We sell household cleaning appliances and want a robot vacuum cleaner with an ultraviolet lamp for flats and small houses.
Our buyers have hard floors, short carpet and pets, and they compare on price.

1. Volume is 100,000 a year. Parts and assembly should cost no more than US$70 without the dock.
2. It must clean under furniture with 90 mm of clear height, measure no more than 370 mm across (loose bristles left out) and weigh no more than 3 kg empty.
3. It runs on 14.4 V like the rest of our range, draws 20 W on average and cleans for 1.7 hours per charge. It travels at 0.25 m/s or faster.
4. The fan gives 1,600 Pa. Dirt in corners must be reached at least 40 mm beyond the body.
5. The dirt container holds at least 0.5 litre and 0.35 kg, and comes out by hand. A water tank of the same weight will later share its place.
6. It crosses door sills of 10 mm, stops at stairs, and feels furniture anywhere along its front half.
7. The lamp shines on the floor and goes out when the machine is lifted.
8. It charges on our existing dock: 19 V, 0.6 A, through two sprung contacts 78 mm apart. They stand 45 mm in from the machine's foremost point and work 7 to 11 mm above the floor. The machine may stop 7 mm off in any direction.
9. Owners free wound hair without tools, and change the battery with a screwdriver.
10. The top must not scratch in daily use.
11. It must pass IEC 60335-2-2.

---

**What the room asks for**

The machine has to turn round under a bed without catching on the legs. A square body 330 mm wide would cover the corners better, but it sweeps a 467 mm circle when it turns on the spot. A round one sweeps hardly more than itself. I take a round body of 325 mm, which the bumper's lower strip widens to 331 mm, and drive it with two wheels near the middle and a caster at the nose.

Height rules out a scanner turret: at 79 mm there are 11 mm left under the limit, and a turret would use them and a good part of the cost aim. A gyroscope on the main board does the navigating.

The load case is 2.7 kg empty and 3.05 kg with a full bin, so 30 N. I estimate the empty centre of mass at 23 mm ahead of the axle. A full bin then puts about 14 N on each wheel.

**Who gets the middle of the body**

Roller, wheels, fan, bin and battery all want the centre. The bin goes to the rear, where it pulls straight out, and the battery to the front. With the battery at the rear too, the nose would have almost no weight: the empty machine holds it down with 2.7 × 9.81 × 23 = 610 N mm, a full bin takes away 0.35 × 9.81 × 91 = 310, and moving the 195 g pack back by 130 mm would take another 250.

A gearmotor in line with each wheel is the obvious drive, but it would run inward through the roller's tunnel and leave a roller of some 90 mm. So the motor lies crosswise near the pivot of a swinging arm, and a flat train of gears runs back to the wheel outboard of the tyre. That leaves room for a roller 142 mm long.

**Wheels that follow the floor**

Each arm is 69 mm from pivot to axle and swings 25°, which lets the tyre drop 29 mm. A long extension spring pulls on a horn. Its rate is 79,000 × 0.7⁴ / (8 × 4.8³ × 68) = 0.32 N/mm, which gives about 4 N at a hanging tyre and 7 N in use. The machine's weight is greater, so in use the arm rests on a rib of the top cover right over the axle, and the ride height stays fixed.

The train gives 32/12 × (34/12)³ = 60.7 to 1. A small brushed motor of 2.5 mN m then yields 0.12 N m at the wheel, with about 5% lost at each mesh. On a 70 mm tyre that is 3.4 N a side, against perhaps 4.5 N of carpet drag for the whole machine. At 80 rpm it travels 0.29 m/s, and the motor turns 4,850 rpm of its 6,000.

At the 0.3 N m peak the last mesh carries 0.3 / 0.0119 = 25 N. Nylon and acetal gears alternate along the train. The axle runs in two bronze bushes, and the hub wraps round the free end of their sleeve, so the tyre's middle lies only 1.5 mm beyond the nearest bush's middle.

**Getting dirt into the bin**

The roller carries two rows of bristles and two rubber blades. The blades just wipe the floor and the bristles press 1.2 mm into it. Its 385-size motor drives it 5.9 to 1, at 1,300 rpm. One cluster gear serves both wheel drives and the roller drive, which saves a mould.

I considered a floating roller head. It would follow carpet better, but needs a flexible dirt duct and more parts, so for the price the housing is fixed. Behind the roller a rubber lip and a ramp lead dirt up to a port of 100 × 13.5 mm. Air passes through the bin, a pleated filter in its lid, a flat duct and the fan, and leaves by nine slots behind the left wheel.

Two side brushes sweep the corners. Their tips reach about 50 mm past the rim. The arms end 1 mm above the floor and would jam on a sill, so they are soft, with a thin neck where they fold.

**Touch, stairs and the lamp**

The bumper is a half ring that rides on a ledge and is held out by a two-armed leaf spring. It has 4 mm of travel, and the switches trip after 2. Hit from a side, it swings about the nose and works that side's switch. Three infrared sensors look for stairs.

Each wheel arm presses a switch open as its wheel drops. Each switch commands a transistor in series with the lamp, so either hanging wheel or a broken lead puts it out without help from the controller.

**Making 100,000 a year**

At this volume moulds pay for themselves, so the shells, arms and ducts are injection moulded in ABS, with 2 to 2.4 mm walls on the chassis and covers and 0.7° of draft. The bin and its lid are polycarbonate, so the owner sees the dirt through them. The charging pads and bumper spring are stamped, and the gaskets cut from foam. Thread-forming screws go straight into moulded bosses. Motors, fan, battery, switches and sensors are bought. The top is toughened glass on foam tape; it resists scratches but weighs 0.53 kg, a fifth of the machine.

**Wires and plugs**

The wheel motor's lead leaves close to the arm's pivot, so it hardly moves. The leads of the speaker and the power switch run along the rim to the board's edges. Two-pin plugs come in four series. If they were alike, a speaker lead in a brush socket would put 14.4 / 8 = 1.8 A through a 0.5 W speaker until the brush's cut-off acts. The battery lead is long enough to plug in with the pack outside.

**Assembly and service**

The chassis lies open. Pads, sensors, lamp, caster and side drives go in first, then the wheel modules from below. The roller housing, springs, main board, fan and duct follow from above. The bin slides in, the top cover closes over everything with eight screws, and bumper, battery, roller, guard and brushes come last. For the owner, the guard unlatches, the roller lifts out and the side brushes pull off. Two screws free the battery hatch.

**Check against the brief**

The stronger wheel drives that I ask for under sills and the caster's switch under lamp aren't in the model that follows yet, and it can't be released before it has both.

- Cost: not costed; prices for parts and assembly must be set against the US$70 before release. Brushed motors, the shared gear, the fixed roller housing and navigation without a scanner serve it.
- Size: met, 79 mm high where 90 are clear, and 331 mm across where 370 are allowed. Mass: estimated at 2.7 kg against a limit of 3, to be weighed.
- Running time: to be tested. At a 20 W average a new pack lasts 14.4 × 2.6 / 20 = 1.87 h, and it falls short once it has lost 9% of its capacity. I ask the buyer whether 1.7 h must hold for a worn pack too; if so, its cells need more than 2.6 Ah. The fan's 1 A and the roller's 0.5 A alone would make 21.6 W, so the controller runs the fan below full speed, save for short spells on carpet, which the roller's current shows.
- Speed: met, 0.29 m/s against 0.25.
- Suction: the fan is rated at 1,600 Pa, but gives that only at full speed, so it's missed outside the short spells on carpet. That stays open: either a fan must be found that gives 1,600 Pa on less power, or the buyer must allow more than 20 W, which takes a larger pack. What reaches the floor is to be tested.
- Corners: met, about 50 mm against 40.
- Bin: met in volume, about 0.7 litre against 0.5, though less than half of that lies below the inlet. Whether it takes in 0.5 litre before dirt blocks the flap is to be tested; if not, the inlet must move up. The later water tank isn't in the model yet, and has to be drawn to the bin's rails and catch. With 0.35 kg in it the nose is light, held down by only 300 N mm, so the controller spreads a start over 0.5 s: 3.05 × 0.29 / 0.5 = 1.8 N, acting at most 79 mm up, then tips with no more than 140.
- Sills: missed square on, otherwise to be tested. The nose meets the sill with a chamfer that starts 16 mm up. Square on, with a full bin, a wheel needs 14 N × 24.5 mm = 0.34 N m against a 0.3 peak, so it needs a run-up or a slanted approach. Two wheels at that peak would also lift the nose, which only 0.3 N m then holds down. The climb takes the load off the caster, so the wheels carry nearly everything: each needs 2.7 × 9.81 / 2 × 24.5 = 325 N mm even with an empty bin, and 403 at the 3.35 kg that the brief allows with a full one. The caster's roller, only 12 mm in radius, has to climb too. The dome round it ends 7 mm above the floor, and a step of 7 mm would take a push of 10.9 / 5 = 2.2 times the roller's load. So three runners under the dome's front, sloped at 34°, reach down to 3 mm above the floor, and the step that they leave takes 7.9 / 9 = 0.9 times. Their slope takes more: at a friction of 0.3, (0.67 + 0.3) / (1 - 0.67 × 0.3) = 1.2 times. The wheel drives must peak above 0.4 N m, for which motors and gears have to be worked out anew. Drives and runners have to be tried on a 10 mm sill, with the nose lifting. The tyres' grip has to be tried there too: with the axle 24.5 mm behind the sill's edge and 25 mm above it, they need a friction of 24.5 / 25 = 0.98 from a standstill. If they slip, they need a softer rubber or a larger diameter.
- Stairs: sensors fitted, stopping to be tested. Furniture: met from ahead, where the switches trip at 2 mm; a push squarely from the side is to be tested.
- Lamp: shines on the floor through a quartz pane in the underside, and goes out when either side is lifted about 20 mm. Missed if only the nose is raised, because the wheels still carry; there the controller puts it out once a stair sensor loses the floor, to be tested in sunlight. Ultraviolet light harms eyes, and a hung controller or a hand under the front sensor would leave the lamp on, so the caster must also drop as the nose rises and work a switch that puts the lamp out by itself, as the wheels do. With a full bin the light nose must still hold the caster up, to be tested.
- Dock: met. The pads are 21 × 18 mm, 77.6 mm apart and 9.1 mm above the floor. Their middles lie 165.6 - 120.5 = 45.1 mm in from the foremost point, so stopping 7 mm off still leaves 18 / 2 - 7 - 0.1 = 1.9 mm of pad.
- Battery: met, two screws and a plug. Hair: met at the roller, side brushes and caster; missed at the drive wheels, which don't come off without tools. To pull off by hand they would need room beside them that the roller and its gears take, so I ask the buyer: may hair there be left to a workshop, which can take the wheel modules out, pull the pressed-on wheels off and fit new hubs? The gear cases have no seals beyond their closed walls, so fine hair at the axles is to be tested.
- Scratches and IEC 60335-2-2: to be tested.

design.py (build123d, millimetres) builds the pieces and their assembly, and ends with product, the parts list, where each made piece names the folder of its shop programs. Its other words: bodies: what moves as one, the first standing still; joins: how the copies of a body hold; joints: a tree, each at 0 in the pose drawn; stops: copies that meet at the end of a range; couples: gears, screws, belts and cables; followers: pushed along until they touch; springs: their two ends; cables: drawn only; order: each copy with the way it comes from, and how far; show: about six seconds of the product at work; bends: pressed aside as the other moves; limbs: a latch, tab or flap that bends as part of its piece; yearly: how many are made in a year; spec: the ratings, loads, sizes and flows of such a product; drives: what moves each axis; tools: tool points with their payload. Part 1 of 4:

FILE: design.py
"""Round robot vacuum with two side brushes, a roller and an ultraviolet lamp.

It lies on its back: the top glass is at z = 0, the underside looks up, the nose points to -y and the left wheel is at +x.
"""
import math
from functools import cache

from build123d import *


# Mouldings
WALL, THIN = 2.4, 2
DRAFT = 0.7
SLOPE = math.tan(math.radians(DRAFT))
SEAM = 0.2  # gap round a cover that lies in a recess
SIDES = (1, -1)  # left, right
BIG, MID, SMALL, TINY = 2.9, 2.6, 2.2, 1.9  # thread-forming screws
PILOT = {BIG: 2.35, MID: 2.1, SMALL: 1.8, TINY: 1.5}
CLEAR = {BIG: 3.3, MID: 3.0, SMALL: 2.6}
BOSS = {BIG: 6.4, MID: 5.6, SMALL: 4.8, TINY: 4.2}
HEAD_ROOM = {MID: 5.3, SMALL: 4.6}

# Body
BASE = 70  # the flat underside
INSIDE = BASE - WALL
FLOOR = 79  # where the floor lies in use
RIM_R, RIM_Z, FLAT_R = 162.5, 57, 138  # the underside chamfers from the flat to the rim
SPLIT = 55  # chassis meets top cover
STROKE, YAW, YAW_SLIDE = 4, 0.9, 2.5  # the bumper gives way; hit from a side, it swings about the front cliff sensor and that end alone goes in
NOSE = (0, STROKE)  # centre of the front half, which the bumper closes in on
SHOULDER_AT, SHOULDER_R, SHOULDER_Z = (0, 1), 149.2, 63  # chamfered to 16 above the floor, to ride up sills
LEDGE_AT, LEDGE_R = (0, 2.4), 155.9
STEP = ((145, 10), (170, 29))  # where the front half steps out to the full rim
WELLS = ((65.2, -31.2), (60.5, -115.6), (143.8, 33), (115.5, 91.3))  # case screws
WELL_D, WELL_Z = 10.4, 25
BULGE_X, BULGE_R, BULGE_Z = (82.9, 93.5), 16.4, 57  # hump beside the roller's free end
MARK_AT, MARK_D = (118, 55.5), 22
SPEAKER_AT, SPEAKER_D, SPEAKER_Z, SOUND_TURNS = (115.5, 59.5), 20, 66.5, (4, 35)

# Top
GLASS_R, GLASS_T, GLASS_GAP = 150, 3, 0.8
TAPE_W, TAPE_T = 12, 0.6  # the tape and the gap take up the cover's shrinking in the cold
CEILING = GLASS_T + TAPE_T + WALL
COVER_EDGE, BRIM_AT, BRIM_R = 3, (0, 1.8), 157.6  # the front half ends inside the bumper
RETURN = ((146.8, -20), (147.2, 14), (161, 23.6))  # wall behind each end of the bumper
RIB_H, RIB_T, GRID = 1.9, 1.2, 22
BUTTON_AT, BUTTON_D, BUTTON_PLAY, BUTTON_FLANGE = (0, -62), 22, 0.3, 1.1
LEDS = (-80, -86, -92)
KEY_BOARD_Z, KEY_SCREWS = 10.2, ((-18, -62), (18, -62))
KEY_BOARD = (-23, 23, -97, -54)
KEY_SOCKET = (23, -88)
POWER_TURN, POWER_R, POWER_Z = 22, 161.2, 34  # power switch, behind the right wheel
VENT_TURNS, VENT_W, VENT_Z = range(21, 38, 2), 3, 28  # exhaust slots, behind the left wheel

# Bumper
BUMPER_R, BUMPER_IN, BUMPER_TOP, BUMPER_Z = 164.5, 161.8, 0.5, 57.3
BUMPER_T, LIP_TOP = 2.5, 46  # the wall is flush with the body, and flares to a lip
BUMPER_END = ((150, 5.5), (170, 16))
STRIP_R, STRIP_IN, STRIP_Z = 165.6, 153, 60.6
STRIP_SCREW_R, STRIP_TURNS = 161, (8.5, 39, 64, 89)  # from the nose
GUIDE_TURNS, GUIDE_R, GUIDE_Z = (22, 86), 151, 54.7
PEG, PEG_PLAY = (151.9, 154.4, 1.5, 6), 2.45
VISOR_X, VISOR_Z, VISOR_FLANGE = 110, (16, 30), 2.2
EYE_TURNS = (-38, -19, 0, 19, 38)  # obstacle sensors
LEAF_T, LEAF_R, LEAF_Y, LEAF_Z = 0.4, 1.6, -146, 37  # bumper spring
LEAF_ROOT, LEAF_SWEEP, LEAF_TOE, LEAF_TOE_TURN = 14, 5, 5, 40
LEAF_ARM_Z, LEAF_FOOT = (41, 46), (11, -133)
LEAF_SCREWS = ((-6.5, -137.5), (6.5, -137.5))
BUMP_SWITCH, BUMP_SWITCH_Z, BUMP_GAP = (80, -121), 47.8, 0.5

# Cliff sensors
CLIFF_R, CLIFF_TURNS = 154, (-73.7, 0, 73.7)
CLIFF_L, CLIFF_W, CLIFF_SEAT, CLIFF_Z = 28.6, 9.6, 60.6, 62.6
CLIFF_BODY = (25, 6.6)

# Battery, pads and lamp
HATCH = ((-49, -48.6), (-49, -91.3), (-26, -100.2), (26, -100.2), (49, -91.3), (49, -48.6))
HATCH_Z, HATCH_SCREWS = 66.4, ((-24.6, -93.2), (24.6, -93.2))
TONGUE_X, TONGUE_W, TONGUE_L = 25, 10, 2.6  # hold the hatch's rear edge
HATCH_PANEL = (-31.7, 31.7, -84.8, -55.8)
BAY, BAY_Z = (-45.5, 45.5, -88.4, -50.2), 29.2  # battery bay, with room for a finger at the plug
PACK, PACK_AT = (71, 37, 37), (-9, (BAY[2] + BAY[3]) / 2)  # four 18650 cells
PACK_PLUG, PLUG_WINDOW, CUSHION = (36, -59.5), (12.5, 14.5), (60, 10, 2)
PAD_AT, PAD_L, PAD_W, PAD_T = (38.8, -120.5), 21, 18, 0.4
PAD_PANEL, PAD_Z = (-53, 53, -134, -107), 69.5
PAD_TAB, PAD_TAB_L, PAD_TAB_X, PAD_RELIEF = 4, 5, (PAD_L - PAD_T) / 2, 0.6
LAMP_Y, LAMP_L, LAMP_W, LAMP_T = -31.7, 100, 10, 1.5
DIAMOND = 3.3  # pitch of the window's pattern
TROUGH_Z, TUBE_Z, TUBE_D, TUBE_L, HOLDER_L = 60, 64, 4, 90, 8
HOLDER_X = TUBE_L / 2 - HOLDER_L - 0.5
INVERTER_AT, INVERTER = (14, -17), (38, 13, 9)

# Caster
CASTER_AT, CASTER_WELL_D, CASTER_TURN = (0, -118.5), 48, -13
CASTER_WELL_Z, SOCKET_Z, STEM_D = 46, 33, 5
TRAIL, CASTER_D, CASTER_W = 8, 24, 19
CASTER_AXLE_Z = FLOOR - CASTER_D / 2
DOME = ((50, 0, 22.2), (58, 0.3, 21.7), (66, 2, 19.8), (72, 4.2, 17.4))  # z, trail and radius of each section
DOME_POCKET_Z = 52.5
SKID_X, SKID_W, SKID = (-7, 0, 7), 2, ((-20, 68), (-8, 76))  # runners under the dome's front, and (y, z) where their slope begins and ends

# Side brushes
BRUSH_AT, BRUSH_TURNS = (100.9, -93), {1: 71, -1: 72}
SEAT_AT, SEAT_R, SEAT_TOP_R, SEAT_Z = (98.5, -85), 29.3, 17.5, 72
HUB_D, HUB_Z, HUB_TOP = 21.5, 72.4, 75.4
DAM_D, DAM_Z = 17.2, 73.4  # ring inside the hub that keeps hair off the stub
ARM_ROOT, ARM_LEAN, ARM_L, ARM_W, ARM_T = (8.6, HUB_Z), 8, 22, 6.6, 2.5  # the arms end 1 above the floor: only the bristles touch it
NECK, NECK_T = (2.8, 10.2), 1.4  # where an arm folds up on a sill
TUFT_L, TUFT_W, TUFT_LEAN = 49, 13, 14
TUFT_ROOT = (10, 4.6, 1.5)  # length, width, thickness
STUB, BEAD, BEAD_Z = 4.5, 0.3, 70  # square, and the beads that click into its groove
SIDE_MOTOR_X, SIDE_EARS, SIDE_EAR_Z = -17, ((-35, 0), (-14, 17), (-14, -17)), 59

# Drive wheels. Places on an arm are (y, z); w runs outward from the gear case's inner face.
AXLE, TYRE_D, TYRE_W, BLOCKS, TREAD = (4.5, 73.5), 70, 19, 18, 2
ARM_X, CASE_W = 120, 13.5
SLOT_X, SLOT_Y = (97.7, 121, 134.1), (-31, 22.3, 43.2)
WHEEL_COVER = ((74, -19.8), (74, -58), (84, -66.8), (117.5, -66.8), (123, -71.4), (129, -71.4), (133.4, -63.4), (136.6, -54), (143.6, -29.5))
WHEEL_COVER_SCREWS = ((79, -27.3, 67), (90.6, -61.7, 67.5), (137.6, -37.5, 64), (127.5, -66.2, 64))  # x, y, seat
WHEEL_POCKET_Z = 61
COVER_RIBS = (((97, -58), (97, -33.4), (118.4, -33.4), (118.4, -59.6)), ((122, -62), (127, -66)), ((122, -57), (135.5, -44), (137.6, -38)))  # tie the ears to the screws
WELL_X, WELL_Y, WELL_TOP = 96.9, (-19.9, 46.2), 40  # walls of a wheel well, and where the chassis's meet the top cover's
PIVOT, MOTOR, SWING = (-59.6, 48), (-41.5, 44.7), 25  # in use the axle lies 9 behind the centre
PIVOT_D, PIVOT_LUG, PIVOT_BUSH, EAR_T = 3, 21, (6, 4), 3.4
HORN, SPRING_POST, SPRING_D, ARM_WIRE = (-37, 19), (132.5, WELL_Y[1]), 5.5, 0.7
CAM_Y, CAM_Z, CAM_R, DROP_SWITCH_X, DROP_SWITCH_Z = -25.7, (33.5, 48), 1.1, 89.5, 37.3  # bar that works the drop switch
HUB_R, TYRE_GRIP, AXLE_D, AXLE_TIP, SLEEVE = 30, 0.7, 5, 4.5, 11.5
CAN_D, CAN_L, CAN_SCREWS = 24.4, 31, 8.5  # 370 motor

# Gears: module, teeth, profile shift
PINION, WHEEL_1, PINION_1, WHEEL_2 = (0.5, 12, 0.3), (0.5, 32, -0.3), (0.6, 12, 0.3), (0.6, 34, -0.3)
PINION_2, WHEEL_3, IDLER, ROLLER_GEAR = (0.7, 12, 0.3), (0.7, 34, -0.3), (0.7, 30, -0.3), (0.7, 25, 0.3)
BACKLASH = 0.16  # of a module
FACE, GEAR_W, GEAR_END = 3.8, 2.55, 10.95  # face width; where the gears begin and end in a case
CASE_FLOOR, CASE_SPLIT, CASE_WALL, CASE_BOSS, GEAR_PIN, GEAR_RIM = 2, 9, 1.5, 6.4, 2, 1.5

# Roller
ROLLER, ROLLER_X, ROLLER_L = (19.5, 59), -2.5, 141.6
CORE_R, RAIL_R, BLADE_R, BRISTLE_R = 11.5, 13, 20, 21.2  # the blades wipe the floor, and the bristles press 1.2 into it
CORE_BORE, BLADE_FOOT, BLADE_ROOT, GROOVE_R = 16.6, 4.6, 2.2, 10.4
RIDGE_R, RIDGE_W, TUFT_FLOOR = 13.7, 4.6, 9.6  # ridge under a row of tufts, and where its blind holes end
CORE_MARKS, CORE_MARK_TURN = (14.4, 62), 9
BLADE_V, BLADE_T, BLADE_TURN, ROW_V, ROW_TURN = 4, 1.2, 19, 6.5, 46
WIRE_X, WIRE_D, WIRE_Y, WIRE_Z, WIRE_BOSS = 24.7, 1, (-2, 39.4), 74.5, 4
TUFT_PITCH, TUFTS, TUFT_HOLE = WIRE_X / 7, 19, 2.2
GUARD, GUARD_Z, GUARD_T = (-94.2, 82.6, -6, 50.5), 74, 1.7
MOUTH, GUARD_EDGE = (-76.3, 71.3, 0, 38.1), 1.7
GUARD_SCREWS, GUARD_SCREW_Y = (-65.4, -21.8, 21.8, 65.4), 43.5
LATCH_X, LATCH_W, NOTCH_W, NOTCH_Y = 41.8, 13.6, 25.6, 45.6
HOOK_X, HOOK_W, HOOK_Z, BARB_Z, LATCH_T = 44.5, 10, 62.3, 68.2, 1.2
LIP_Y, LIP_T, LIP_Z = 37, 1, FLOOR + 0.3
COLLAR_D, COLLAR_H = 4.4, 0.8  # the scraper is squeezed to this
TUNNEL, TUNNEL_R, TUNNEL_WALL, ROOF_Z = (-76.3, 80.3, -3, 50), 22.5, 1.7, 32.8
PORT_W, PORT_Z, PORT_Y, PORT_LAND = 100, (34.5, 48), 48.9, 1.5  # dirt passage; the bin bears on the outer half of its gasket
RAMP = ((38.6, 71.5), (42.6, 56.5), (48, 48.4), (48.6, 48.4), (48.6, 50), (43.8, 57), (40.3, 71.5))  # section, from the scraper up to the passage
TOWERS, TOWER_Z = ((-15, -8.6), (58, -8.6), (85.8, 45), (-81.8, 46.8)), 61.5
ROLLER_MOTOR, ROLLER_CASE_X, ROLLER_EARS = (-1, 25), 78, ((40.5, 38), (-8, 64))
CAP_X, CAP_L, CAP_W, CAP_FOOT, CAP_BEARING = 68.7, 7.1, 14, 14.5, 4.7
DRIVE_SQUARE, ROLLER_SHIFT = 4.2, 4.1  # the roller is pushed this far off its square to come out

# Bin
BIN = ((98.5, 53), (101, 95), (122, 124.5))  # half of its outline
GRIP_W, GRIP_Y, GRIP_Z = 59.6, 138.3, 55.5
BAFFLE = ((-19.6, 138), (-19.5, 116), (-15.5, 106), (-14.4, 96), (-15.3, 84), (-18.8, 74), (-26, 64), (-37, 54))
BIN_RIB_Y, BIN_RIBS, BAFFLE_RIBS = 62.5, range(-26, 85, 10), (((-19.5, 122.5), 180), ((-14.5, 94.2), 180), ((-24.6, 65.9), 150))
BIN_BOSSES, RIM_BOSS_TURNS, BIN_GATE, BIN_PAD = ((-92.6, 72.8), (92.6, 70.2), (-18.8, 74.5)), (14.3, 43), (0, 102), (50.5, 64.7, 50, 57)
BIN_WALL, BIN_Z, LID_RIM, LID_Z, RAIL_Z = 1.8, 26, 24.9, 8.5, 28.4
LID_SEAL, FILTER_SEAL = (1.5, 1.5), (5, 2)  # foam strips: width, thickness
HINGE, HINGE_X, KNUCKLE_R = (49.5, BIN_Z), 72, 2.6
FILTER, FILTER_Z, SCREEN_Z, FILTER_GAP = (-60, 60, 55.8, 111.8), 17, 23, 1.5
MESH_T, FRAME_T, PULL_TAB = 0.3, 2, (1, 16, 10)
TAB_X, TAB_Y, TAB_T = (11.5, 18.5, 25.5), 158, 1.3  # latches of the lid: finger pad from, barb from, both to
TAB_Z, BARB_R, TAB_BEND = (29, 34), 161.5, 6
POCKET_X, POCKET_WALL, CATCH_PLAY = 27.2, 1.6, 0.4  # room of catch and latches, outside the seal
OUTLET_W, OUTLET_Z = 100, (10.5, 16.4)
CATCH_AT, CATCH_W, CATCH_Y, CATCH_STROKE = (0, 153), 30, 148, 3.6
CATCH_SPRING_D, CATCH_WIRE = 7.4, 0.6
HOOK_TIP, HOOK_Y, HOOK_DRAW, HOOK_PLAY, CATCH_Z = 5.9, (149.5, 157.5), 0.5, 0.2, (27, 36)

# Air
FAN_AT, FAN_R, FAN_Z, FAN_INLET = (8, -16), 30, (22, 34), 27.4
FAN_EARS, FAN_OUTLET = ((-22, -38), (38, -38), (-29, -12)), (42, -0.5, 15.5)
DUCT_Z, PASSAGE_Z, DUCT_MOUTH, DUCT_SCREWS = (9.2, 21.8), (11, 20), 50.5, ((-55, 38), (50, 38))
EXHAUST = ((42.2, -0.7), (64, -0.7), (89, 28.7), (116, 28.7), (129, 51), (161, 53), (145, 106), (123.6, 106), (123.6, 82), (105, 60), (103.5, 51), (91, 51), (57, 15.7), (42.2, 15.7))
EXHAUST_BACK = ((58, FAN_Z[1]), (92, 30.5), (131, 30.5), (150, SPLIT - 0.6))  # its depth along the way to the vents
EXHAUST_LEAN, EXHAUST_WALL = 31, 1.5  # its front wall leans round the tyre
EXHAUST_TOWERS = ((54, -4.6), (119.9, 83.5))
GASKET_T, GASKET_WEB = 3, 3

# Main board
BOARD = ((-68, -52), (-68, -122), (-52, -138), (52, -138), (68, -122), (68, -52))
BOARD_Z, BOARD_T = WELL_Z - WALL, 1.6
PITCH = {"PicoBlade": 1.25, "PH": 2, "EH": 2.5, "VH": 3.96}  # Molex PicoBlade for 1 A; JST PH, EH and VH for 2, 3 and 10 A
BOARD_SCREWS = ((-37, -70.5), (37, -70.5), (-15, -118), (15, -118))
SOCKETS = {  # place on the board's edge, the way its mouth faces (None: away from the board; the battery's is on the back, in the bay), pins
    "left motor": ((68, -62), 0, 6), "left drop": ((68, -74), 0, 2), "left brush": ((68, -82), 0, 2), "left cliff": ((68, -92), 0, 4), "speaker": ((68, -102), 0, 2),
    "right motor": ((-68, -62), 180, 6), "right drop": ((-68, -74), 180, 2), "right brush": ((-68, -82), 180, 2), "right cliff": ((-68, -92), 180, 4), "power": ((-68, -103), 180, 2),
    "roller": ((-49, -52), 90, 2), "fan": ((-37, -52), 90, 4), "key": ((40, -88), None, 6), "lamp": ((44.5, -52), 90, 2), "battery": (PACK_PLUG, None, 3),
    "right bump": ((-60, -130), 225, 2), "right pad": ((-38, -138), 270, 2), "front cliff": ((-20, -138), 270, 4),
    "left bump": ((60, -130), 315, 2), "left pad": ((38, -138), 270, 2), "eyes": ((20, -138), 270, 10),
}
SERIES = {  # the two-pin plugs of switches, speaker, loads and supply don't fit each other's sockets
    **dict.fromkeys(SOCKETS, "PH"), "speaker": "PicoBlade", "battery": "VH", "power": "VH",
    **dict.fromkeys(("left brush", "right brush", "roller", "lamp", "left pad", "right pad"), "EH"),
}

# Subminiature changeover lever switch, 13 x 6. Its lever has a stroke of 4, and it trips after 1.5
SWITCH, SWITCH_PITCH, SWITCH_FOOT, SWITCH_TERMINALS = (12.8, 6.5, 5.8), 6.5, 1.5, 5.08
LEVER_HINGE, LEVER_L, LEVER_T = (-5.4, 5.3), 10.8, 0.3
LEVER_LIFT, LEVER_TRAVEL, LEVER_RANGE = 24, 18, 22  # degrees: free, pressed by a hanging wheel, pressed home
LEVER_FREE, LEVER_PRESSED = (LEVER_HINGE[1] + LEVER_L * math.sin(math.radians(a)) + LEVER_T / 2 for a in (LEVER_LIFT, LEVER_LIFT - LEVER_TRAVEL))

UP = (Align.CENTER, Align.CENTER, Align.MIN)
DOWN = (Align.CENTER, Align.CENTER, Align.MAX)
CUT, KEEP = Mode.SUBTRACT, Mode.INTERSECT
ALONG_X = Plane.YZ  # sketches on it are drawn in (y, z)


# ---------------------------------------------------------------- sketches and drafted features

def polar(at, r, turn):
    return at[0] + r * math.cos(math.radians(turn)), at[1] + r * math.sin(math.radians(turn))


def bearing(a, b):
    return math.degrees(math.atan2(b[1] - a[1], b[0] - a[0]))


def from_nose(r, turn, centre=(0, 0)):
    return polar(centre, r, turn - 90)


def swung(point, about, turn):
    return polar(about, math.dist(point, about), bearing(about, point) + turn)


def both(points):
    return [(s * p[0], *p[1:]) for s in SIDES for p in points]


def outline(points, r=0, grow=0):
    """A polygon with its corners rounded to r."""
    area = sum(a[0] * b[1] - a[1] * b[0] for a, b in zip(points, [*points[1:], points[0]]))
    wire = Wire.make_polygon([tuple(p) for p in (points if area > 0 else points[::-1])])
    face = Face(wire.offset_2d(grow, kind=Kind.INTERSECTION) if grow else wire)
    return face.fillet_2d(r + grow, face.vertices()) if r and r + grow > 0.2 else face


def oblong(x0, x1, y0, y1, r=0, grow=0):
    (x0, x1), (y0, y1) = sorted((x0, x1)), sorted((y0, y1))
    return outline([(x0 - grow, y0 - grow), (x1 + grow, y0 - grow), (x1 + grow, y1 + grow), (x0 - grow, y1 + grow)], r and r + grow)


def tile(at, length, width, turn=0, r=0):
    return Pos(*at) * Rot(0, 0, turn) * oblong(-length / 2, length / 2, -width / 2, width / 2, r)


def disc(at, d):
    return Face(Wire.make_circle(d / 2, Plane((at[0], at[1], 0))))


def web(a, b, t):
    return tile(((a[0] + b[0]) / 2, (a[1] + b[1]) / 2), math.dist(a, b), t, bearing(a, b))


def band(points, t):
    """A wall t thick along a line of points."""
    ways = [bearing(a, b) for a, b in zip(points, points[1:])]
    mitres = [(ways[0], 0), *((a + ((b - a + 180) % 360 - 180) / 2, (b - a + 180) % 360 - 180) for a, b in zip(ways, ways[1:])), (ways[-1], 0)]
    left, right = ([polar(p, t / 2 / math.cos(math.radians(bend / 2)), way + side) for p, (way, bend) in zip(points, mitres)] for side in (90, -90))
    return outline(left + right[::-1])


def wrap(circles, grow=0):
    """The outline of a tight band round circles (centre, radius)."""
    reach = lambda c, turn: sum(u * v for u, v in zip(c[0], polar((0, 0), 1, turn))) + c[1]
    outer = [max(circles, key=lambda c: reach(c, turn)) for turn in range(360)]
    outer = [c for c, before in zip(outer, outer[-1:] + outer) if c != before]
    pairs = list(zip(outer, outer[1:] + outer[:1]))
    normals = [bearing(a[0], b[0]) - math.degrees(math.acos((a[1] - b[1]) / math.dist(a[0], b[0]))) for a, b in pairs]
    edges = []
    for (a, b), before, after in zip(pairs, normals[-1:] + normals, normals):
        edges.append(Edge.make_three_point_arc(*(polar(a[0], a[1] + grow, before + (after - before) % 360 * f) for f in (0, 0.5, 1))))
        edges.append(Edge.make_line(polar(a[0], a[1] + grow, after), polar(b[0], b[1] + grow, after)))
    return Face(Wire(edges))


def drawn(face, z0, z1, true=None, angle=DRAFT):
    """The face drawn from z0 to z1, narrowing by the draft on its way. It has its true size at z0, or at true."""
    way = Vector(0, 0, 1 if z1 > z0 else -1)
    solid = Solid.extrude(Pos(0, 0, z0) * face, (0, 0, z1 - z0))
    if not angle:
        return solid
    walls = [f for f in solid.faces() if abs(f.normal_at().Z) < 0.5]
    return solid.draft(walls, Plane((0, 0, z0 if true is None else true), z_dir=way), angle)


def straight(face, z0, z1):
    return drawn(face, z0, z1, angle=0)


def posts(points, d, z0, z1, true=None, angle=DRAFT):
    return [drawn(disc(p, d), z0, z1, true, angle) for p in points]


def bores(points, d, z0, z1):
    return [straight(disc(p, d), z0, z1) for p in points]


def pilots(points, screw, mouth, end):
    """Cored holes for thread-forming screws, with a lead-in."""
    way, r = (1 if end > mouth else -1), PILOT[screw] / 2
    core = [(0, mouth - way * 0.01), (r + 0.3, mouth - way * 0.01), (r, mouth + way * 0.3), (r - abs(end - mouth) * 0.0095, end), (0, end)]
    return [Pos(p[0], p[1]) * turned(core) for p in points]


def turned(profile, r=0, corners=()):
    """A profile of (radius, z) turned about z, with the listed corners rounded to r."""
    face = outline(profile)
    if r:
        face = face.fillet_2d(r, [v for v in face.vertices() if any(math.dist((v.X, v.Y), profile[k]) < 1e-6 for k in corners)])
    return Solid.revolve(Plane.XZ * face, 360, Axis.Z)


def across(face, x0, x1):
    """A (y, z) outline drawn straight along x."""
    return ALONG_X * straight(face, x0, x1)


def lengthwise(face, y0, y1, true=None, angle=DRAFT):
    """An (x, z) outline drawn along y."""
    return Plane.XZ * drawn(face, -y0, -y1, None if true is None else -true, angle)


def common(a, b):
    return list(Compound(list(a.intersect(b))).solids())


def ribs(faces, z0, z1):
    return [drawn(f, z0, z1) for f in faces]


# ---------------------------------------------------------------- chassis

def rear_half(inset=0):
    (x0, y0), (x1, y1) = STEP
    return outline([(-x1, y1 + inset), (-x0, y0 + inset), (x0, y0 + inset), (x1, y1 + inset), (x1, 180), (-x1, 180)])


def dish(inset, top=0):
    """The round body with its chamfer, inset all over."""
    lean = (BASE - RIM_Z) / (RIM_R - FLAT_R)
    slip = inset * (math.hypot(1, lean) - 1) / lean
    rim, corner = RIM_R - inset, FLAT_R - slip
    return turned([(0, top), (rim, top), (rim, BASE - inset - (rim - corner) * lean), (corner, BASE - inset), (0, BASE - inset)])


def shoulder(inset):
    """The front half's wall behind the bumper, with its chamfer."""
    r, z = SHOULDER_R - inset, SHOULDER_Z - inset * math.tan(math.pi / 8)
    return Pos(*SHOULDER_AT) * turned([(0, 0), (r + z * SLOPE, 0), (r, z), (r - 15, z + 15), (0, z + 15)])


@cache
def brush_seat(side, inset):
    """The raised cone that a side brush turns on, cut back at the bumper."""
    foot = disc((side * SEAT_AT[0], SEAT_AT[1]), 2 * (SEAT_R - inset))
    crown = disc((side * BRUSH_AT[0], BRUSH_AT[1]), 2 * SEAT_TOP_R - inset)
    with BuildPart() as seat:
        loft([Pos(0, 0, BASE - inset + 0.05) * foot, Pos(0, 0, SEAT_Z - inset) * crown], ruled=True)
        add(drawn(foot, SPLIT - inset, BASE - inset + 0.05, true=BASE - inset + 0.05))
        add(drawn(disc(LEDGE_AT, 2 * (LEDGE_R - 0.2 - inset)), 40, 80, true=RIM_Z), mode=KEEP)
    return seat.part


@cache
def skin(inset=0):
    """The chassis as a solid: its outside, or the same shape inset."""
    with BuildPart() as body:
        add([shoulder(inset), drawn(rear_half(inset), 0, 80, true=RIM_Z)])
        add(dish(inset, 10 if inset else SPLIT), mode=KEEP)
        add([brush_seat(s, inset) for s in SIDES])
        x0, x1, r = BULGE_X[0] + inset * 0.6, BULGE_X[1] - inset, BULGE_R - inset
        hump = Pos(0, ROLLER[0], BULGE_Z) * Rot(0, 90, 0) * turned([(0, x0 - 0.3), (r, x0), (r, x1 - 0.6), (0, x1 + 3)], 2.4 - inset, [2])
        add(common(hump, straight(oblong(70, 110, 0, 40), 66, 80)))
    return body.part


def wheel_cover_outline(side, grow=0):
    (x0, y0), (x1, y1) = WHEEL_COVER[0], WHEEL_COVER[-1]
    face = outline([(side * x, y) for x, y in (*WHEEL_COVER, (SLOT_X[2] - 1, y1), (SLOT_X[2] - 1, y0))], grow=grow)
    round_off = [v for v in face.vertices() if abs(v.X) < 90]
    return face.fillet_2d(6 + grow, round_off)


@cache
def recesses(inset=0):
    """Wells, bays and seats that are sunk into the underside, grown by inset."""
    sunk = lambda face, z: drawn(face, 80, z - inset, true=BASE)
    return (
        *(sunk(disc(p, WELL_D + 2 * inset), WELL_Z) for p in both(WELLS)),
        *(sunk(wheel_cover_outline(s, SEAM + inset), WHEEL_POCKET_Z) for s in SIDES),
        sunk(outline(HATCH, 1.5, SEAM + inset), HATCH_Z),
        drawn(oblong(*BAY, 2, inset), HATCH_Z + 1, BAY_Z - inset, true=HATCH_Z, angle=0.6),
        sunk(disc(CASTER_AT, CASTER_WELL_D + 2 * inset), CASTER_WELL_Z),
        sunk(tile((0, LAMP_Y), LAMP_L - 2 + 2 * inset, LAMP_W - 2 + 2 * inset), TROUGH_Z),
    )


def cliff_tile(turn, length, width, r=0):
    return tile(from_nose(CLIFF_R, turn, NOSE), length, width, turn, r)


@cache
def cliff_sockets():
    """What is cut from outside for the three cliff sensors."""
    return tuple(cut for turn in CLIFF_TURNS for cut in (
        drawn(cliff_tile(turn, CLIFF_L + 0.6, CLIFF_W + 0.6, 2.8), 80, CLIFF_SEAT, true=CLIFF_SEAT),
        drawn(cliff_tile(turn, *CLIFF_BODY), CLIFF_SEAT + 1, SPLIT - 0.5, true=CLIFF_SEAT)))


def bin_outline(grow=0):
    half = [*BIN, (BIN[-1][0], 180)]
    return outline(half + [(-x, y) for x, y in half[::-1]], grow=grow)


@cache
def chassis_openings():
    """Wheel slots, roller mouth and bin bay."""
    (x0, x1, x2), (y0, y1, y2) = SLOT_X, SLOT_Y
    cuts = []
    for s in SIDES:
        slot = [(76, -21.4), (76, -57), (85, -64.8), (125, -64.8), (x2, -58), (x2, y1), (x1, y1), (x1, y2), (x0, y2), (x0, -21.4)]
        lugs = [disc((s * x, y), 7.4) for x, y, _ in WHEEL_COVER_SCREWS if x < x2]
        cuts.append(drawn((outline([(s * x, y) for x, y in slot]) - lugs).faces()[0], 38, 80, true=BASE))
    left, right, front, _ = TUNNEL
    bay = [(x + 0.4, y - 0.4) for x, y in BIN] + [(BIN[-1][0] + 0.4, 180)]
    mouth = [(left, bay[0][1]), (left, 31), (GUARD[0] + 2, 31), (GUARD[0] + 2, 7), (left, 7), (left, front - 0.9), (right, front - 0.9), (right, bay[0][1])]
    cuts.append(drawn(outline(mouth + bay + [(-x, y) for x, y in bay[::-1]]), 27, 80, true=BASE))
    return tuple(cuts)


def bay_windows():
    """The window of the battery's socket and the slots for the hatch's tongues, cored from inside."""
    slots = [drawn(tile((s * TONGUE_X, HATCH[0][1] + 2), TONGUE_W + 0.8, 4), BAY_Z - 3, INSIDE + 0.05, true=INSIDE) for s in SIDES]
    return [drawn(tile(PACK_PLUG, *PLUG_WINDOW, r=1), BAY_Z - 3, BAY_Z), *slots]


def mark():
    return (disc(MARK_AT, MARK_D + 1) - disc(MARK_AT, MARK_D - 1)).faces()[0]


def sound_slots():
    """The ring is open where it passes over the speaker."""
    way = bearing(MARK_AT, SPEAKER_AT)
    sectors = [outline([MARK_AT, *(polar(MARK_AT, MARK_D, way + s * turn) for turn in SOUND_TURNS)]) for s in SIDES]
    return [straight((mark() & sector).faces()[0], INSIDE - 0.5, BASE) for sector in sectors]


def side_drive_ears(side):
    return [(side * (BRUSH_AT[0] + x), BRUSH_AT[1] + y) for x, y in SIDE_EARS]


def switch_pins(at):
    """The outboard hole of a switch sits on a pin, the inboard one takes a screw."""
    return [(at[0] + s * SWITCH_PITCH / 2, at[1]) for s in SIDES]


DROP_SWITCH = (DROP_SWITCH_X, CAM_Y + CAM_R + LEVER_PRESSED)
SWITCH_SEATS = ((DROP_SWITCH, DROP_SWITCH_Z), (BUMP_SWITCH, BUMP_SWITCH_Z))
SIDE_EAR_PLACES = side_drive_ears(1) + side_drive_ears(-1)


@cache
def make_chassis():
    with BuildPart() as chassis:
        add(skin())
        # Ledge that the bumper rides on, with an ear at each side of the nose that takes its knocks
        add(straight((disc(LEDGE_AT, 2 * LEDGE_R) - rear_half(1)).faces()[0], SPLIT, RIM_Z))
        add([straight((tile(from_nose(LEDGE_R + 3, s * GUIDE_TURNS[0], NOSE), 14, 10, s * GUIDE_TURNS[0]) & disc(NOSE, 2 * BUMPER_IN - 0.1)).faces()[0], SPLIT, RIM_Z) for s in SIDES])
        add([drawn(cliff_tile(turn, CLIFF_L, CLIFF_W, 2.6), SPLIT, CLIFF_SEAT) for turn in CLIFF_TURNS])
        add(skin(WALL), mode=CUT)
        # What stands inside on the curved shell
        inner = list(recesses(WALL))
        inner += [drawn(cliff_tile(turn, CLIFF_L + 3.4, CLIFF_W + 3.4, 4), BASE, SPLIT) for turn in CLIFF_TURNS]
        inner += [*posts(SIDE_EAR_PLACES, BOSS[MID], 75, SIDE_EAR_Z, true=SIDE_EAR_Z), *posts([SPEAKER_AT], SPEAKER_D + 3, BASE, SPEAKER_Z - 3)]
        for s in SIDES:
            side = lambda *points: [(s * x, y) for x, y in points]
            inner.append(drawn(band(side((BIN[0][0] + 1.2, BIN[0][1] - 1), (BIN[1][0] + 1.3, BIN[1][1] - 0.6), (114, 110.8)), 3.2), BASE, RAIL_Z + 0.2))  # rail of the bin
            inner.append(drawn(band(side((WELL_X, WELL_Y[0] + 1), (WELL_X, WELL_Y[1]), SPRING_POST), 2.6), BASE, WELL_TOP))  # wheel well
            inner += posts(side(SPRING_POST), BOSS[MID], BASE, HORN[1] + ARM_WIRE / 2, true=HORN[1] + ARM_WIRE / 2)
            inner.append(drawn(tile(*side((DROP_SWITCH[0] + 1, DROP_SWITCH[1])), 12, 2.6), BASE, DROP_SWITCH_Z, true=DROP_SWITCH_Z))
            inner.append(drawn(tile(*side(BUMP_SWITCH), 10, 2.6), BASE, BUMP_SWITCH_Z, true=BUMP_SWITCH_Z))
        inner += [boss for at, z in SWITCH_SEATS for boss in posts(both(switch_pins(at)[1:]), BOSS[TINY], BASE, z, true=z)]
        add([solid for feature in inner for solid in common(feature, skin(WALL / 2))])
        # Bosses and pins on the flat
        add([
            *posts(TOWERS, BOSS[MID], INSIDE + 1, TOWER_Z, true=TOWER_Z),
            *posts(FAN_EARS, BOSS[MID], INSIDE + 1, FAN_Z[1], true=FAN_Z[1]),
            *posts(HATCH_SCREWS, 6.6, HATCH_Z - 1, HATCH_Z - 9),
            *posts(BOARD_SCREWS[:2], BOSS[SMALL], BAY_Z - 1, BOARD_Z, true=BOARD_Z),
            *posts(BOARD_SCREWS[2:], BOSS[SMALL], CASTER_WELL_Z - 1, BOARD_Z, true=BOARD_Z),
            *posts(LEAF_SCREWS, BOSS[SMALL], CASTER_WELL_Z - 1, LEAF_Z, true=LEAF_Z),
            *posts([CASTER_AT], STEM_D + 4.4, CASTER_WELL_Z - 1, SOCKET_Z),
            *posts(both([BRUSH_AT]), DAM_D, SEAT_Z - 1, DAM_Z, true=SEAT_Z),
            *(pin for at, z in SWITCH_SEATS for pin in bores(both(switch_pins(at)[:1]), 1.8, z + 1, z - 3)),
        ])
        add([*recesses(), *cliff_sockets()], mode=CUT)
        add([boss for x, y, z in both(WHEEL_COVER_SCREWS) for end in (z - 1.5, z - 10) for boss in posts([(x, y)], BOSS[MID], WHEEL_POCKET_Z - 1, end)])
        # Ribs that locate the battery and the lamp's holders
        add([drawn(oblong(PACK_AT[0] + PACK[0] / 2 + 0.5, PACK_AT[0] + PACK[0] / 2 + 2.5, y, y + way * 6), BAY_Z - 1, BAY_Z + 16) for y, way in ((BAY[2] - 0.5, 1), (BAY[3] + 0.5, -1))])
        add([straight(tile((s * (HOLDER_X - 0.65), LAMP_Y), 1.2, LAMP_W), TROUGH_Z - 1, TROUGH_Z + 1.6) for s in SIDES])
        add([*chassis_openings(), *bay_windows()], mode=CUT)
        # Shallow seats and marks
        add([
            straight(oblong(*PAD_PANEL, 2), PAD_Z, BASE + 1),
            straight(tile((0, LAMP_Y), LAMP_L + 0.4, LAMP_W + 0.4, r=0.8), BASE - LAMP_T - 0.1, BASE + 1),
            straight(mark(), BASE - 0.3, BASE + 1),
            *posts([SPEAKER_AT], SPEAKER_D + 0.2, SPEAKER_Z - 4, SPEAKER_Z, true=SPEAKER_Z),
            *posts([SPEAKER_AT], SPEAKER_D - 3, SPEAKER_Z - 1, INSIDE), *sound_slots(),
        ], mode=CUT)
        # Holes
        add([
            *bores(both(WELLS), CLEAR[BIG], WELL_Z - 3, WELL_Z + 1),
            *posts(both([BRUSH_AT]), 10.6, DAM_Z + 1, INSIDE, true=SEAT_Z),
            *posts([CASTER_AT], STEM_D + 0.15, SOCKET_Z - 1, CASTER_WELL_Z + 1, true=CASTER_WELL_Z),
            *bores(both([(TUBE_L / 2 + 2, LAMP_Y)]), 3, TROUGH_Z - 3, TROUGH_Z + 1),
            *(straight(tile((x + s * PAD_TAB_X, y), 3 * PAD_T, PAD_TAB + 0.3), INSIDE - 1, BASE) for x, y in both([PAD_AT]) for s in SIDES),
            *(straight(oblong(s * (PEG[0] - PEG_PLAY), s * RIM_R, PEG[2], PEG[3] + STROKE + 1.2), SPLIT - 1, RIM_Z + 1) for s in SIDES),
            *(hole for at, z in SWITCH_SEATS for hole in pilots(both(switch_pins(at)[1:]), TINY, z, z + 5.2)),
            *pilots(TOWERS, MID, TOWER_Z, TOWER_Z + 7), *pilots(FAN_EARS, MID, FAN_Z[1], FAN_Z[1] + 7), *pilots(SIDE_EAR_PLACES, MID, SIDE_EAR_Z, SIDE_EAR_Z + 7),
            *pilots(both([SPRING_POST]), MID, HORN[1] + ARM_WIRE / 2, HORN[1] + 9), *pilots(HATCH_SCREWS, MID, HATCH_Z, HATCH_Z - 7.6),
            *pilots(BOARD_SCREWS, SMALL, BOARD_Z, BOARD_Z + 5.7), *pilots(LEAF_SCREWS, SMALL, LEAF_Z, LEAF_Z + 7),
            *(hole for x, y, z in both(WHEEL_COVER_SCREWS) for hole in pilots([(x, y)], MID, z - 1.5, z - 8.8)),
        ], mode=CUT)
    return chassis.part


@cache
def make_wheel_cover(side):
    """Closes the wheel pocket, and carries the arm's pivot between two ears."""
    screws = [(side * x, y, z) for x, y, z in WHEEL_COVER_SCREWS]
    ear = wrap([(PIVOT, 3.8), ((PIVOT[0], BASE - 1), 4.1)])
    with BuildPart() as cover:
        add(skin())
        add(straight(wheel_cover_outline(side), SHOULDER_Z - 0.5, 80), mode=KEEP)
        add(skin(THIN), mode=CUT)
        inner = [boss for x, y, z in screws for boss in posts([(x, y)], 7, 75, z - 1.5, true=z)]
        ears = (ARM_X - PIVOT_LUG - 0.15 - EAR_T, ARM_X + 0.15)
        for x0 in ears:
            inner += common(across(ear, side * (x0 - 1), side * (x0 + EAR_T + 1)), drawn(oblong(side * x0, side * (x0 + EAR_T), -70, -40), 75, 40, true=PIVOT[1]))
        inner.append(drawn(web((side * (ears[0] + 1), PIVOT[0]), (side * (ears[1] + 1), PIVOT[0]), 1.6), BASE, PIVOT[1] + PIVOT_BUSH[0]))
        inner += ribs([band([(side * x, y) for x, y in line], 1.3) for line in COVER_RIBS], BASE, SHOULDER_Z)
        add([solid for feature in inner for solid in common(feature, skin(WALL / 2))])
        add(straight(oblong(side * SLOT_X[0], side * SLOT_X[2], SLOT_Y[0], 0), 60, 80), mode=CUT)
        add([cut for x, y, z in screws for cut in (*posts([(x, y)], HEAD_ROOM[MID], 80, z, true=z), *bores([(x, y)], CLEAR[MID], z - 2, z + 1))], mode=CUT)
        add(across(disc(PIVOT, PIVOT_D - 0.05), side * 94.5, side * 125), mode=CUT)
    return cover.part


@cache
def make_hatch():
    with BuildPart() as hatch:
        add(drawn(outline(HATCH, 1.5), HATCH_Z, BASE))
        add(straight((outline(HATCH, grow=-1.4) - disc(CASTER_AT, CASTER_WELL_D + 3)).faces()[0], HATCH_Z - 1, INSIDE), mode=CUT)
        add(posts(HATCH_SCREWS, 7.6, INSIDE + 1, HATCH_Z))
        add([straight(tile((s * TONGUE_X, HATCH[0][1] + TONGUE_L / 2 - 0.3), TONGUE_W, TONGUE_L + 0.6), HATCH_Z, INSIDE - 0.1) for s in SIDES])
        add(drawn(disc(CASTER_AT, CASTER_WELL_D + 0.2), HATCH_Z - 1, BASE + 1, true=BASE, angle=-DRAFT), mode=CUT)
        add(straight(oblong(*HATCH_PANEL, 1.5), BASE - 0.3, BASE + 1), mode=CUT)
        add([*bores(HATCH_SCREWS, HEAD_ROOM[MID], HATCH_Z + 1.3, BASE + 1), *bores(HATCH_SCREWS, CLEAR[MID], HATCH_Z - 1, BASE)], mode=CUT)
    return hatch.part


@cache
def make_cushion():
    """Holds the battery down."""
    with BuildPart() as cushion:
        with BuildSketch():
            RectangleRounded(*CUSHION[:2], 2)
        extrude(amount=CUSHION[2])
    return cushion.part


# ---------------------------------------------------------------- top cover

def cover_form(inset):
    rim = RIM_R - inset
    top = rim - SPLIT * SLOPE
    deep = SPLIT + inset
    rise = [(0, CEILING - WALL + inset), (GLASS_R + GLASS_GAP + inset, CEILING - WALL + inset), (GLASS_R + GLASS_GAP + 0.05 + inset, inset)]
    return turned([*rise, (top, inset), (rim + inset * SLOPE, deep), (0, deep)], 0 if inset else COVER_EDGE, [3])


@cache
def cover_openings():
    """The wall is left off behind the bumper and the bin, and slotted for the exhaust."""
    (x0, y0), (x1, y1) = STEP
    front = (outline([(-x1, y1), (-x0, y0), (x0, y0), (x1, y1), (x1, -180), (-x1, -180)]) - disc(BRIM_AT, 2 * (BRIM_R - SPLIT * SLOPE))).faces()[0]
    vents = [drawn(tile(polar((0, 0), RIM_R - 2, turn), 8, VENT_W, turn), 60, VENT_Z, true=VENT_Z) for turn in VENT_TURNS]
    return drawn(front, 60, 0, true=SPLIT), drawn(bin_outline(1.1), 60, LID_Z - 0.4, true=BIN_Z), *vents


def power_panel():
    """The switch's seat: z points out of the wall, x along it toward the glass."""
    return Rot(0, 0, 180 - POWER_TURN) * Pos(POWER_R, 0, POWER_Z) * Rot(0, 90, 0)


def power_seat(out=5):
    return [power_panel() * cut for cut in (straight(oblong(-8, 8, -5.8, 5.8, 1), 0, out), straight(oblong(-6.75, 6.75, -4.25, 4.25), -3, 1))]


@cache
def make_top_cover():
    stop_y, stop_z = swung(WHEEL_CASE_SCREWS[-1], PIVOT, -SWING)
    grid = [web((x, BIN[0][1] + 1), (x, min(148, math.sqrt(GLASS_R ** 2 - x * x))), RIB_T) for x in range(-4 * GRID, 4 * GRID + 1, GRID)]
    grid += [web((-x, y), (x, y), RIB_T) for y in range(56, 146, GRID) for x in [min(98, math.sqrt(GLASS_R ** 2 - y * y))]]
    grid += [web((s * 30, y), (s * math.sqrt(GLASS_R ** 2 - y * y), y), RIB_T) for s in SIDES for y in (WELLS[0][1], -74, WELLS[1][1])]
    with BuildPart() as cover:
        add(cover_form(0))
        add(cover_form(WALL), mode=CUT)
        add(common(drawn(tile(polar((0, 0), POWER_R - 0.4, 180 - POWER_TURN), 3, 16, 180 - POWER_TURN), 1, SPLIT, true=POWER_Z, angle=DRAFT), cover_form(0.5)))
        add(list(cover_openings()), mode=CUT)
        add([straight(rib, CEILING - 1, CEILING + RIB_H) for rib in grid])
        inner = posts(both(WELLS), BOSS[BIG], CEILING - 1, WELL_Z - WALL, true=WELL_Z - WALL)
        inner += posts([*KEY_SCREWS, *EXHAUST_TOWERS], BOSS[SMALL], CEILING - 1, KEY_BOARD_Z, true=KEY_BOARD_Z)
        for s in SIDES:
            inner.append(drawn(band([(s * (BIN[0][0] + 2.3), BIN[0][1]), (s * (BIN[1][0] + 2.3), BIN[1][1] - 0.8), (s * 113.4, 108.4)], THIN), CEILING - 1, BIN_Z - 0.2))  # wall of the bin bay
            inner += common(drawn(band([(s * x, y) for x, y in RETURN], 2.6), 1.5, SPLIT - 0.2), cover_form(WALL / 2))
            inner.append(drawn(tile((s * (ARM_X + 5), stop_y), 6, 2.4), CEILING - 1, stop_z - CASE_BOSS / 2 - 0.01))  # the arm bears here in use, right over its axle
            rear = [(s * WELL_X, EXHAUST[2][1] - 0.3)] if s > 0 else [(s * WELL_X, WELL_Y[1]), (s * (SPRING_POST[0] - 4), WELL_Y[1])]
            inner.append(drawn(band([(s * WELL_X, WELL_Y[0] + 5), *rear], THIN), CEILING - 1, WELL_TOP - 0.3))  # upper half of the wheel well
            inner.append(drawn(band([(s * WELL_X, WELL_Y[0] + 6), (s * WELL_X, WELL_Y[0]), (s * (ARM_X - 0.5), WELL_Y[0])], THIN - 0.3), CEILING - 1, 19))
        x, y0, y1 = FAN_OUTLET
        inner.append(drawn(oblong(x + 0.2, x + 2, y0 + 1.6, y1 - 1.6), CEILING - 1, FAN_Z[0] + 1))  # shuts the exhaust duct over the fan
        inner += [seat for wall in (EXHAUST[4:6], EXHAUST[7:9]) for seat in common(drawn(web(*wall, 3.6), 1, CEILING), cover_form(WALL / 2))]  # and under its ends
        inner.append(drawn(oblong(-10, 10, HOOK_Y[1] + 0.05, HOOK_Y[1] + 2.6), 1, LID_Z - 0.4))  # keeper of the bin catch
        add(inner)
        add([
            *pilots(both(WELLS), BIG, WELL_Z - WALL, CEILING + 1), *pilots([*KEY_SCREWS, *EXHAUST_TOWERS], SMALL, KEY_BOARD_Z, KEY_BOARD_Z - 5.7),
            *bores([BUTTON_AT], BUTTON_D + 0.5, 0, CEILING + 1), *bores([(0, y) for y in LEDS], 3, 0, CEILING + 1),
            *power_seat(),
        ], mode=CUT)
    return cover.part


@cache
def make_glass():
    with BuildPart() as glass:
        Cylinder(GLASS_R, GLASS_T, align=UP)
        with Locations(BUTTON_AT):
            Cylinder(BUTTON_D / 2 + 0.4, GLASS_T, align=UP, mode=CUT)
        chamfer(glass.edges().filter_by(GeomType.CIRCLE).group_by(Axis.Z)[0], 0.3)
    return glass.part


@cache
def make_glass_tape():
    with BuildPart() as tape:
        with BuildSketch(Plane.XY.offset(GLASS_T)):
            Circle(GLASS_R - 1)
            Circle(GLASS_R - 1 - TAPE_W, mode=CUT)
        extrude(amount=TAPE_T)
    return tape.part


@cache
def make_button():
    r, seat = BUTTON_D / 2, CEILING + BUTTON_PLAY
    with BuildPart() as button:
        add(turned([(0, 0.2), (r - 0.08, 0.2), (r, seat), (r + 2, seat), (r + 2, seat + BUTTON_FLANGE), (r - 1.3, seat + BUTTON_FLANGE), (r - 1.4, 1.7), (1.25, 1.7), (1.2, KEY_BOARD_Z - 4.3), (0, KEY_BOARD_Z - 4.3)], 0.6, [1]))
    return button.part


# ---------------------------------------------------------------- bumper

def bumper_half(grow=0):
    (x0, y0), (x1, y1) = BUMPER_END
    return outline([(-x1, y1), (-x0, y0), (x0, y0), (x1, y1), (x1, -180), (-x1, -180)], grow=grow)


def bumper_radius(z, outer=False):
    """The wall above the lip, which thins toward the top."""
    lean = (LIP_TOP - z) * 0.0105
    return RIM_R - lean if outer else RIM_R - BUMPER_T + lean


def bumper_ring(z0, z1, inner=0, outer=0):
    return turned([(bumper_radius(z0) + inner, z0), (bumper_radius(z0, True) + outer, z0), (bumper_radius(z1, True) + outer, z1), (bumper_radius(z1) + inner, z1)])


def visor_outline(grow=0):
    return oblong(-VISOR_X, VISOR_X, *VISOR_Z, 3, grow)


def visor_opening(grow=0):
    return lengthwise(visor_outline(grow), -190, -80, angle=0)


YAW_AT = from_nose(CLIFF_R, 0, NOSE)
STRIP_SCREWS = [from_nose(STRIP_SCREW_R, turn) for turn in STRIP_TURNS]


def guide_tabs(grow=0):
    return [tile(from_nose((GUIDE_R + RIM_R) / 2, s * turn), 10 + grow, RIM_R - GUIDE_R + grow, s * turn, 1.5) for s in SIDES for turn in GUIDE_TURNS]


def swept(point, yaw=YAW):
    """Where a point of the chassis passes through the bumper, as that gives way and swings."""
    x, y = point
    return [point, (x, y - STROKE), *(swung((x, y - YAW_SLIDE), YAW_AT, s * yaw) for s in SIDES if yaw)]

@cache
def make_bumper():
    edge, step = bumper_radius(BUMPER_TOP, True), LIP_TOP + 3
    section = [(bumper_radius(BUMPER_TOP), BUMPER_TOP), (edge - 0.6, BUMPER_TOP), (edge, BUMPER_TOP + 0.6), (RIM_R, LIP_TOP), (BUMPER_R - 0.1, step), (BUMPER_R, BUMPER_Z),
               (BUMPER_IN, BUMPER_Z), (BUMPER_IN - 0.1, step + 2), (bumper_radius(step), step)]
    with BuildPart() as bumper:
        add(turned(section))
        add(drawn(bumper_half(), BUMPER_Z + 1, 0), mode=KEEP)
        add(visor_opening(), mode=CUT)
        # Screw bosses, tabs that ride on the ledge and ribs that work the switches
        inner = [*posts(both(STRIP_SCREWS), BOSS[SMALL], step, BUMPER_Z), *(straight(tab, GUIDE_Z - THIN, GUIDE_Z) for tab in guide_tabs())]
        inner += [root for tab in guide_tabs(0.2) for root in common(drawn(tab, step, GUIDE_Z - 1), tube(bumper_radius(step) - 0.2, 170, step, GUIDE_Z))]
        x = BUMP_SWITCH[0] + LEVER_HINGE[0] + LEVER_L - 0.4
        for s in SIDES:
            rib = oblong(s * (x - 1.3), s * (x + 1.3), -math.sqrt((RIM_R - 1) ** 2 - (x + 1.3) ** 2), BUMP_SWITCH[1] - LEVER_FREE - BUMP_GAP)
            inner.append(drawn(rib, step, BUMP_SWITCH_Z - SWITCH[2]))
        add(inner)
        add(pilots(both(STRIP_SCREWS), SMALL, BUMPER_Z, BUMPER_Z - 6.4), mode=CUT)
    return bumper.part


@cache
def make_visor():
    """Dark window that the obstacle sensors and dock receivers look through."""
    z0, z1 = VISOR_Z[0] - 3, VISOR_Z[1] + 3
    with BuildPart() as visor:
        add(common(bumper_ring(z0, z1, -0.5), visor_opening(-0.1)))
        add(common(turned([(bumper_radius(z0) - 1.1, z0), (bumper_radius(z0) - 0.03, z0), (bumper_radius(z1) - 0.03, z1), (bumper_radius(z1) - 1.1, z1)]), visor_opening(VISOR_FLANGE)))
    return visor.part


@cache
def make_strip(side):
    """Half of the lower strip, which keeps the bumper on the ledge."""
    screws = [(side * x, y) for x, y in STRIP_SCREWS]
    seat = wrap([(p, SEAT_R + 0.8) for p in swept((side * SEAT_AT[0], SEAT_AT[1]))]) & disc((0, 0), 2 * (LEDGE_R + LEDGE_AT[1]))
    notches = [seat.faces()[0]]
    for turn in (0, side * CLIFF_TURNS[-1]):
        corners = [polar(polar(from_nose(CLIFF_R, turn, NOSE), a * (CLIFF_L / 2 - 2.2), turn), b * (CLIFF_W / 2 - 2.3), turn + 90) for a in SIDES for b in SIDES]
        notches.append(wrap([(p, 3.4 if turn else 3.8) for corner in corners for p in swept(corner, YAW if turn else 0)]))
    with BuildPart() as strip:
        add(turned([(STRIP_IN, BUMPER_Z), (STRIP_R, BUMPER_Z), (STRIP_R - 0.05, STRIP_Z - 1.8), (STRIP_R - 1.8, STRIP_Z), (STRIP_IN + 1.8, STRIP_Z), (STRIP_IN + 0.05, STRIP_Z - 1.4)]))
        add(drawn((bumper_half() & oblong(side * 0.15, side * 180, -190, 30)).faces()[0], BUMPER_Z - 1, STRIP_Z + 1), mode=KEEP)
        add([drawn(notch, STRIP_Z + 1, BUMPER_Z - 1, true=BUMPER_Z) for notch in notches], mode=CUT)
        add(straight(oblong(side * PEG[0], side * PEG[1], *PEG[2:], 0.6), SPLIT + 0.2, BUMPER_Z + 1))  # the spring holds it against a notch in the ledge
        add([*bores(screws, HEAD_ROOM[SMALL], BUMPER_Z + 1.3, STRIP_Z + 1), *bores(screws, CLEAR[SMALL], BUMPER_Z - 1, STRIP_Z)], mode=CUT)
    return strip.part


def bent(start, way, moves, t, r):
    """Section of a strip t thick: its centre line runs straight, then bends at inner radius r, for each (length, angle)."""
    sides, at = ([], []), start
    for length, angle in moves:
        end = polar(at, length, way)
        for edges, out in zip(sides, (90, -90)):
            edges.append(Edge.make_line(polar(at, t / 2, way + out), polar(end, t / 2, way + out)))
        at = end
        if angle:
            hand = math.copysign(90, angle)
            centre = polar(at, r + t / 2, way + hand)
            for edges, out in zip(sides, (90, -90)):
                edges.append(Edge.make_three_point_arc(*(polar(centre, r + t * (out != hand), way - hand + angle * f) for f in (0, 0.5, 1))))
            at, way = polar(centre, r + t / 2, way - hand + angle), way + angle
    ends = [Edge.make_line(sides[0][k] @ -k, sides[1][k] @ -k) for k in (0, -1)]
    return Face(Wire([*sides[0], *sides[1], *ends]))


def leaf_arm():
    """Length of an arm of the bumper spring, and where its knee touches the bumper."""
    mid = LEAF_R + LEAF_T / 2
    root = polar((LEAF_ROOT, LEAF_Y - LEAF_T / 2 - mid), mid, 90 - LEAF_SWEEP)
    centre = polar(root, mid, 90 - LEAF_SWEEP)
    along = sum(u * v for u, v in zip(centre, polar((0, 0), 1, -LEAF_SWEEP)))
    reach = bumper_radius(LEAF_ARM_Z[1]) - LEAF_R - LEAF_T
    length = math.sqrt(along ** 2 + reach ** 2 - math.hypot(*centre) ** 2) - along
    knee = polar(centre, length, -LEAF_SWEEP)
    return length, polar(knee, LEAF_R + LEAF_T, bearing((0, 0), knee))


@cache
def make_bumper_spring():
    """Two arms that spread from a foot at the nose."""
    half, back = LEAF_FOOT
    foot = bent((back, LEAF_Z - LEAF_T / 2), 180, [(back - LEAF_Y - LEAF_R, -90), (LEAF_ARM_Z[0] + 1 - LEAF_Z - LEAF_R, 0)], LEAF_T, LEAF_R)
    arm = bent((0, LEAF_Y - LEAF_T / 2), 0, [(LEAF_ROOT, -LEAF_SWEEP), (leaf_arm()[0], LEAF_TOE_TURN), (LEAF_TOE, 0)], LEAF_T, LEAF_R)
    with BuildPart() as spring:
        add(straight(arm, *LEAF_ARM_Z))
        mirror(about=Plane.YZ)
        add(across(foot, -half, half))
        add(bores(LEAF_SCREWS, CLEAR[SMALL], LEAF_Z - 1, LEAF_Z + 1), mode=CUT)
    return spring.part


@cache
def make_eyes():
    """Five infrared pairs on a curved strip."""
    z = sum(VISOR_Z) / 2
    face = bumper_radius(z + 4) - 1.2
    with BuildPart() as eyes:
        add(turned([(face - 5, z - 5), (face - 4, z - 5), (face - 4, z + 5), (face - 5, z + 5)]))
        add(straight(outline([(0, 0), *(from_nose(250, turn) for turn in (-41, 0, 41))]), 0, 50), mode=KEEP)
        blocks = [straight(tile(from_nose(face - 1, turn), 12, 7, turn), z - 4, z + 4) for turn in EYE_TURNS]
        add([solid for block in blocks for solid in common(block, straight(disc((0, 0), 2 * face + 0.1), 0, 50))])
    return eyes.part


# ---------------------------------------------------------------- fittings in the underside

@cache
def make_cliff_sensor():
    back = CLIFF_BODY[1] / 2
    with BuildPart() as sensor:
        add(straight(tile((0, 0), CLIFF_L, CLIFF_W, r=2.6), CLIFF_SEAT, CLIFF_Z))
        chamfer(sensor.edges().group_by(Axis.Z)[-1], 0.5)
        add(drawn(tile((0, 0), CLIFF_BODY[0] - 0.2, CLIFF_BODY[1] - 0.2), CLIFF_SEAT, SPLIT + 0.2))
        add(across(outline([(back - 1, SPLIT + 1), (back - 1, SPLIT - 1.8), (back - 0.2, SPLIT - 1.8), (back + 0.6, SPLIT - 0.4), (back + 0.6, SPLIT - 0.05), (back - 0.2, SPLIT - 0.05), (back - 0.2, SPLIT + 1)]), -5, 5))  # catch
        add([straight(tile((s * 7, 0), 10, 6, r=1), CLIFF_Z - 0.8, CLIFF_Z + 1) for s in SIDES], mode=CUT)  # windows of emitter and receiver
    return sensor.part


@cache
def make_pad(folded=True):
    """Charging pad, with a tab at each end that is folded over inside the chassis."""
    root, through = PAD_TAB_X - PAD_T * 1.5, PAD_Z - INSIDE - 2 * PAD_T
    rest = [(through, -90), (PAD_TAB_L - through - math.pi * PAD_T * 0.75, 0)] if folded else [(PAD_TAB_L, 0)]
    tab = bent((root - 1, PAD_T / 2), 0, [(1, -90), *rest], PAD_T, PAD_T)
    with BuildPart() as pad:
        with BuildSketch():
            RectangleRounded(PAD_L, PAD_W, 1.5)
            with PolarLocations(root - 0.5, 2):  # bend reliefs
                Rectangle(4, PAD_TAB + 2 * PAD_RELIEF, align=(Align.MIN, Align.CENTER), mode=CUT)
        extrude(amount=PAD_T)
        add([Rot(0, 0, turn) * lengthwise(tab, -PAD_TAB / 2, PAD_TAB / 2, angle=0) for turn in (0, 180)])
    return pad.part
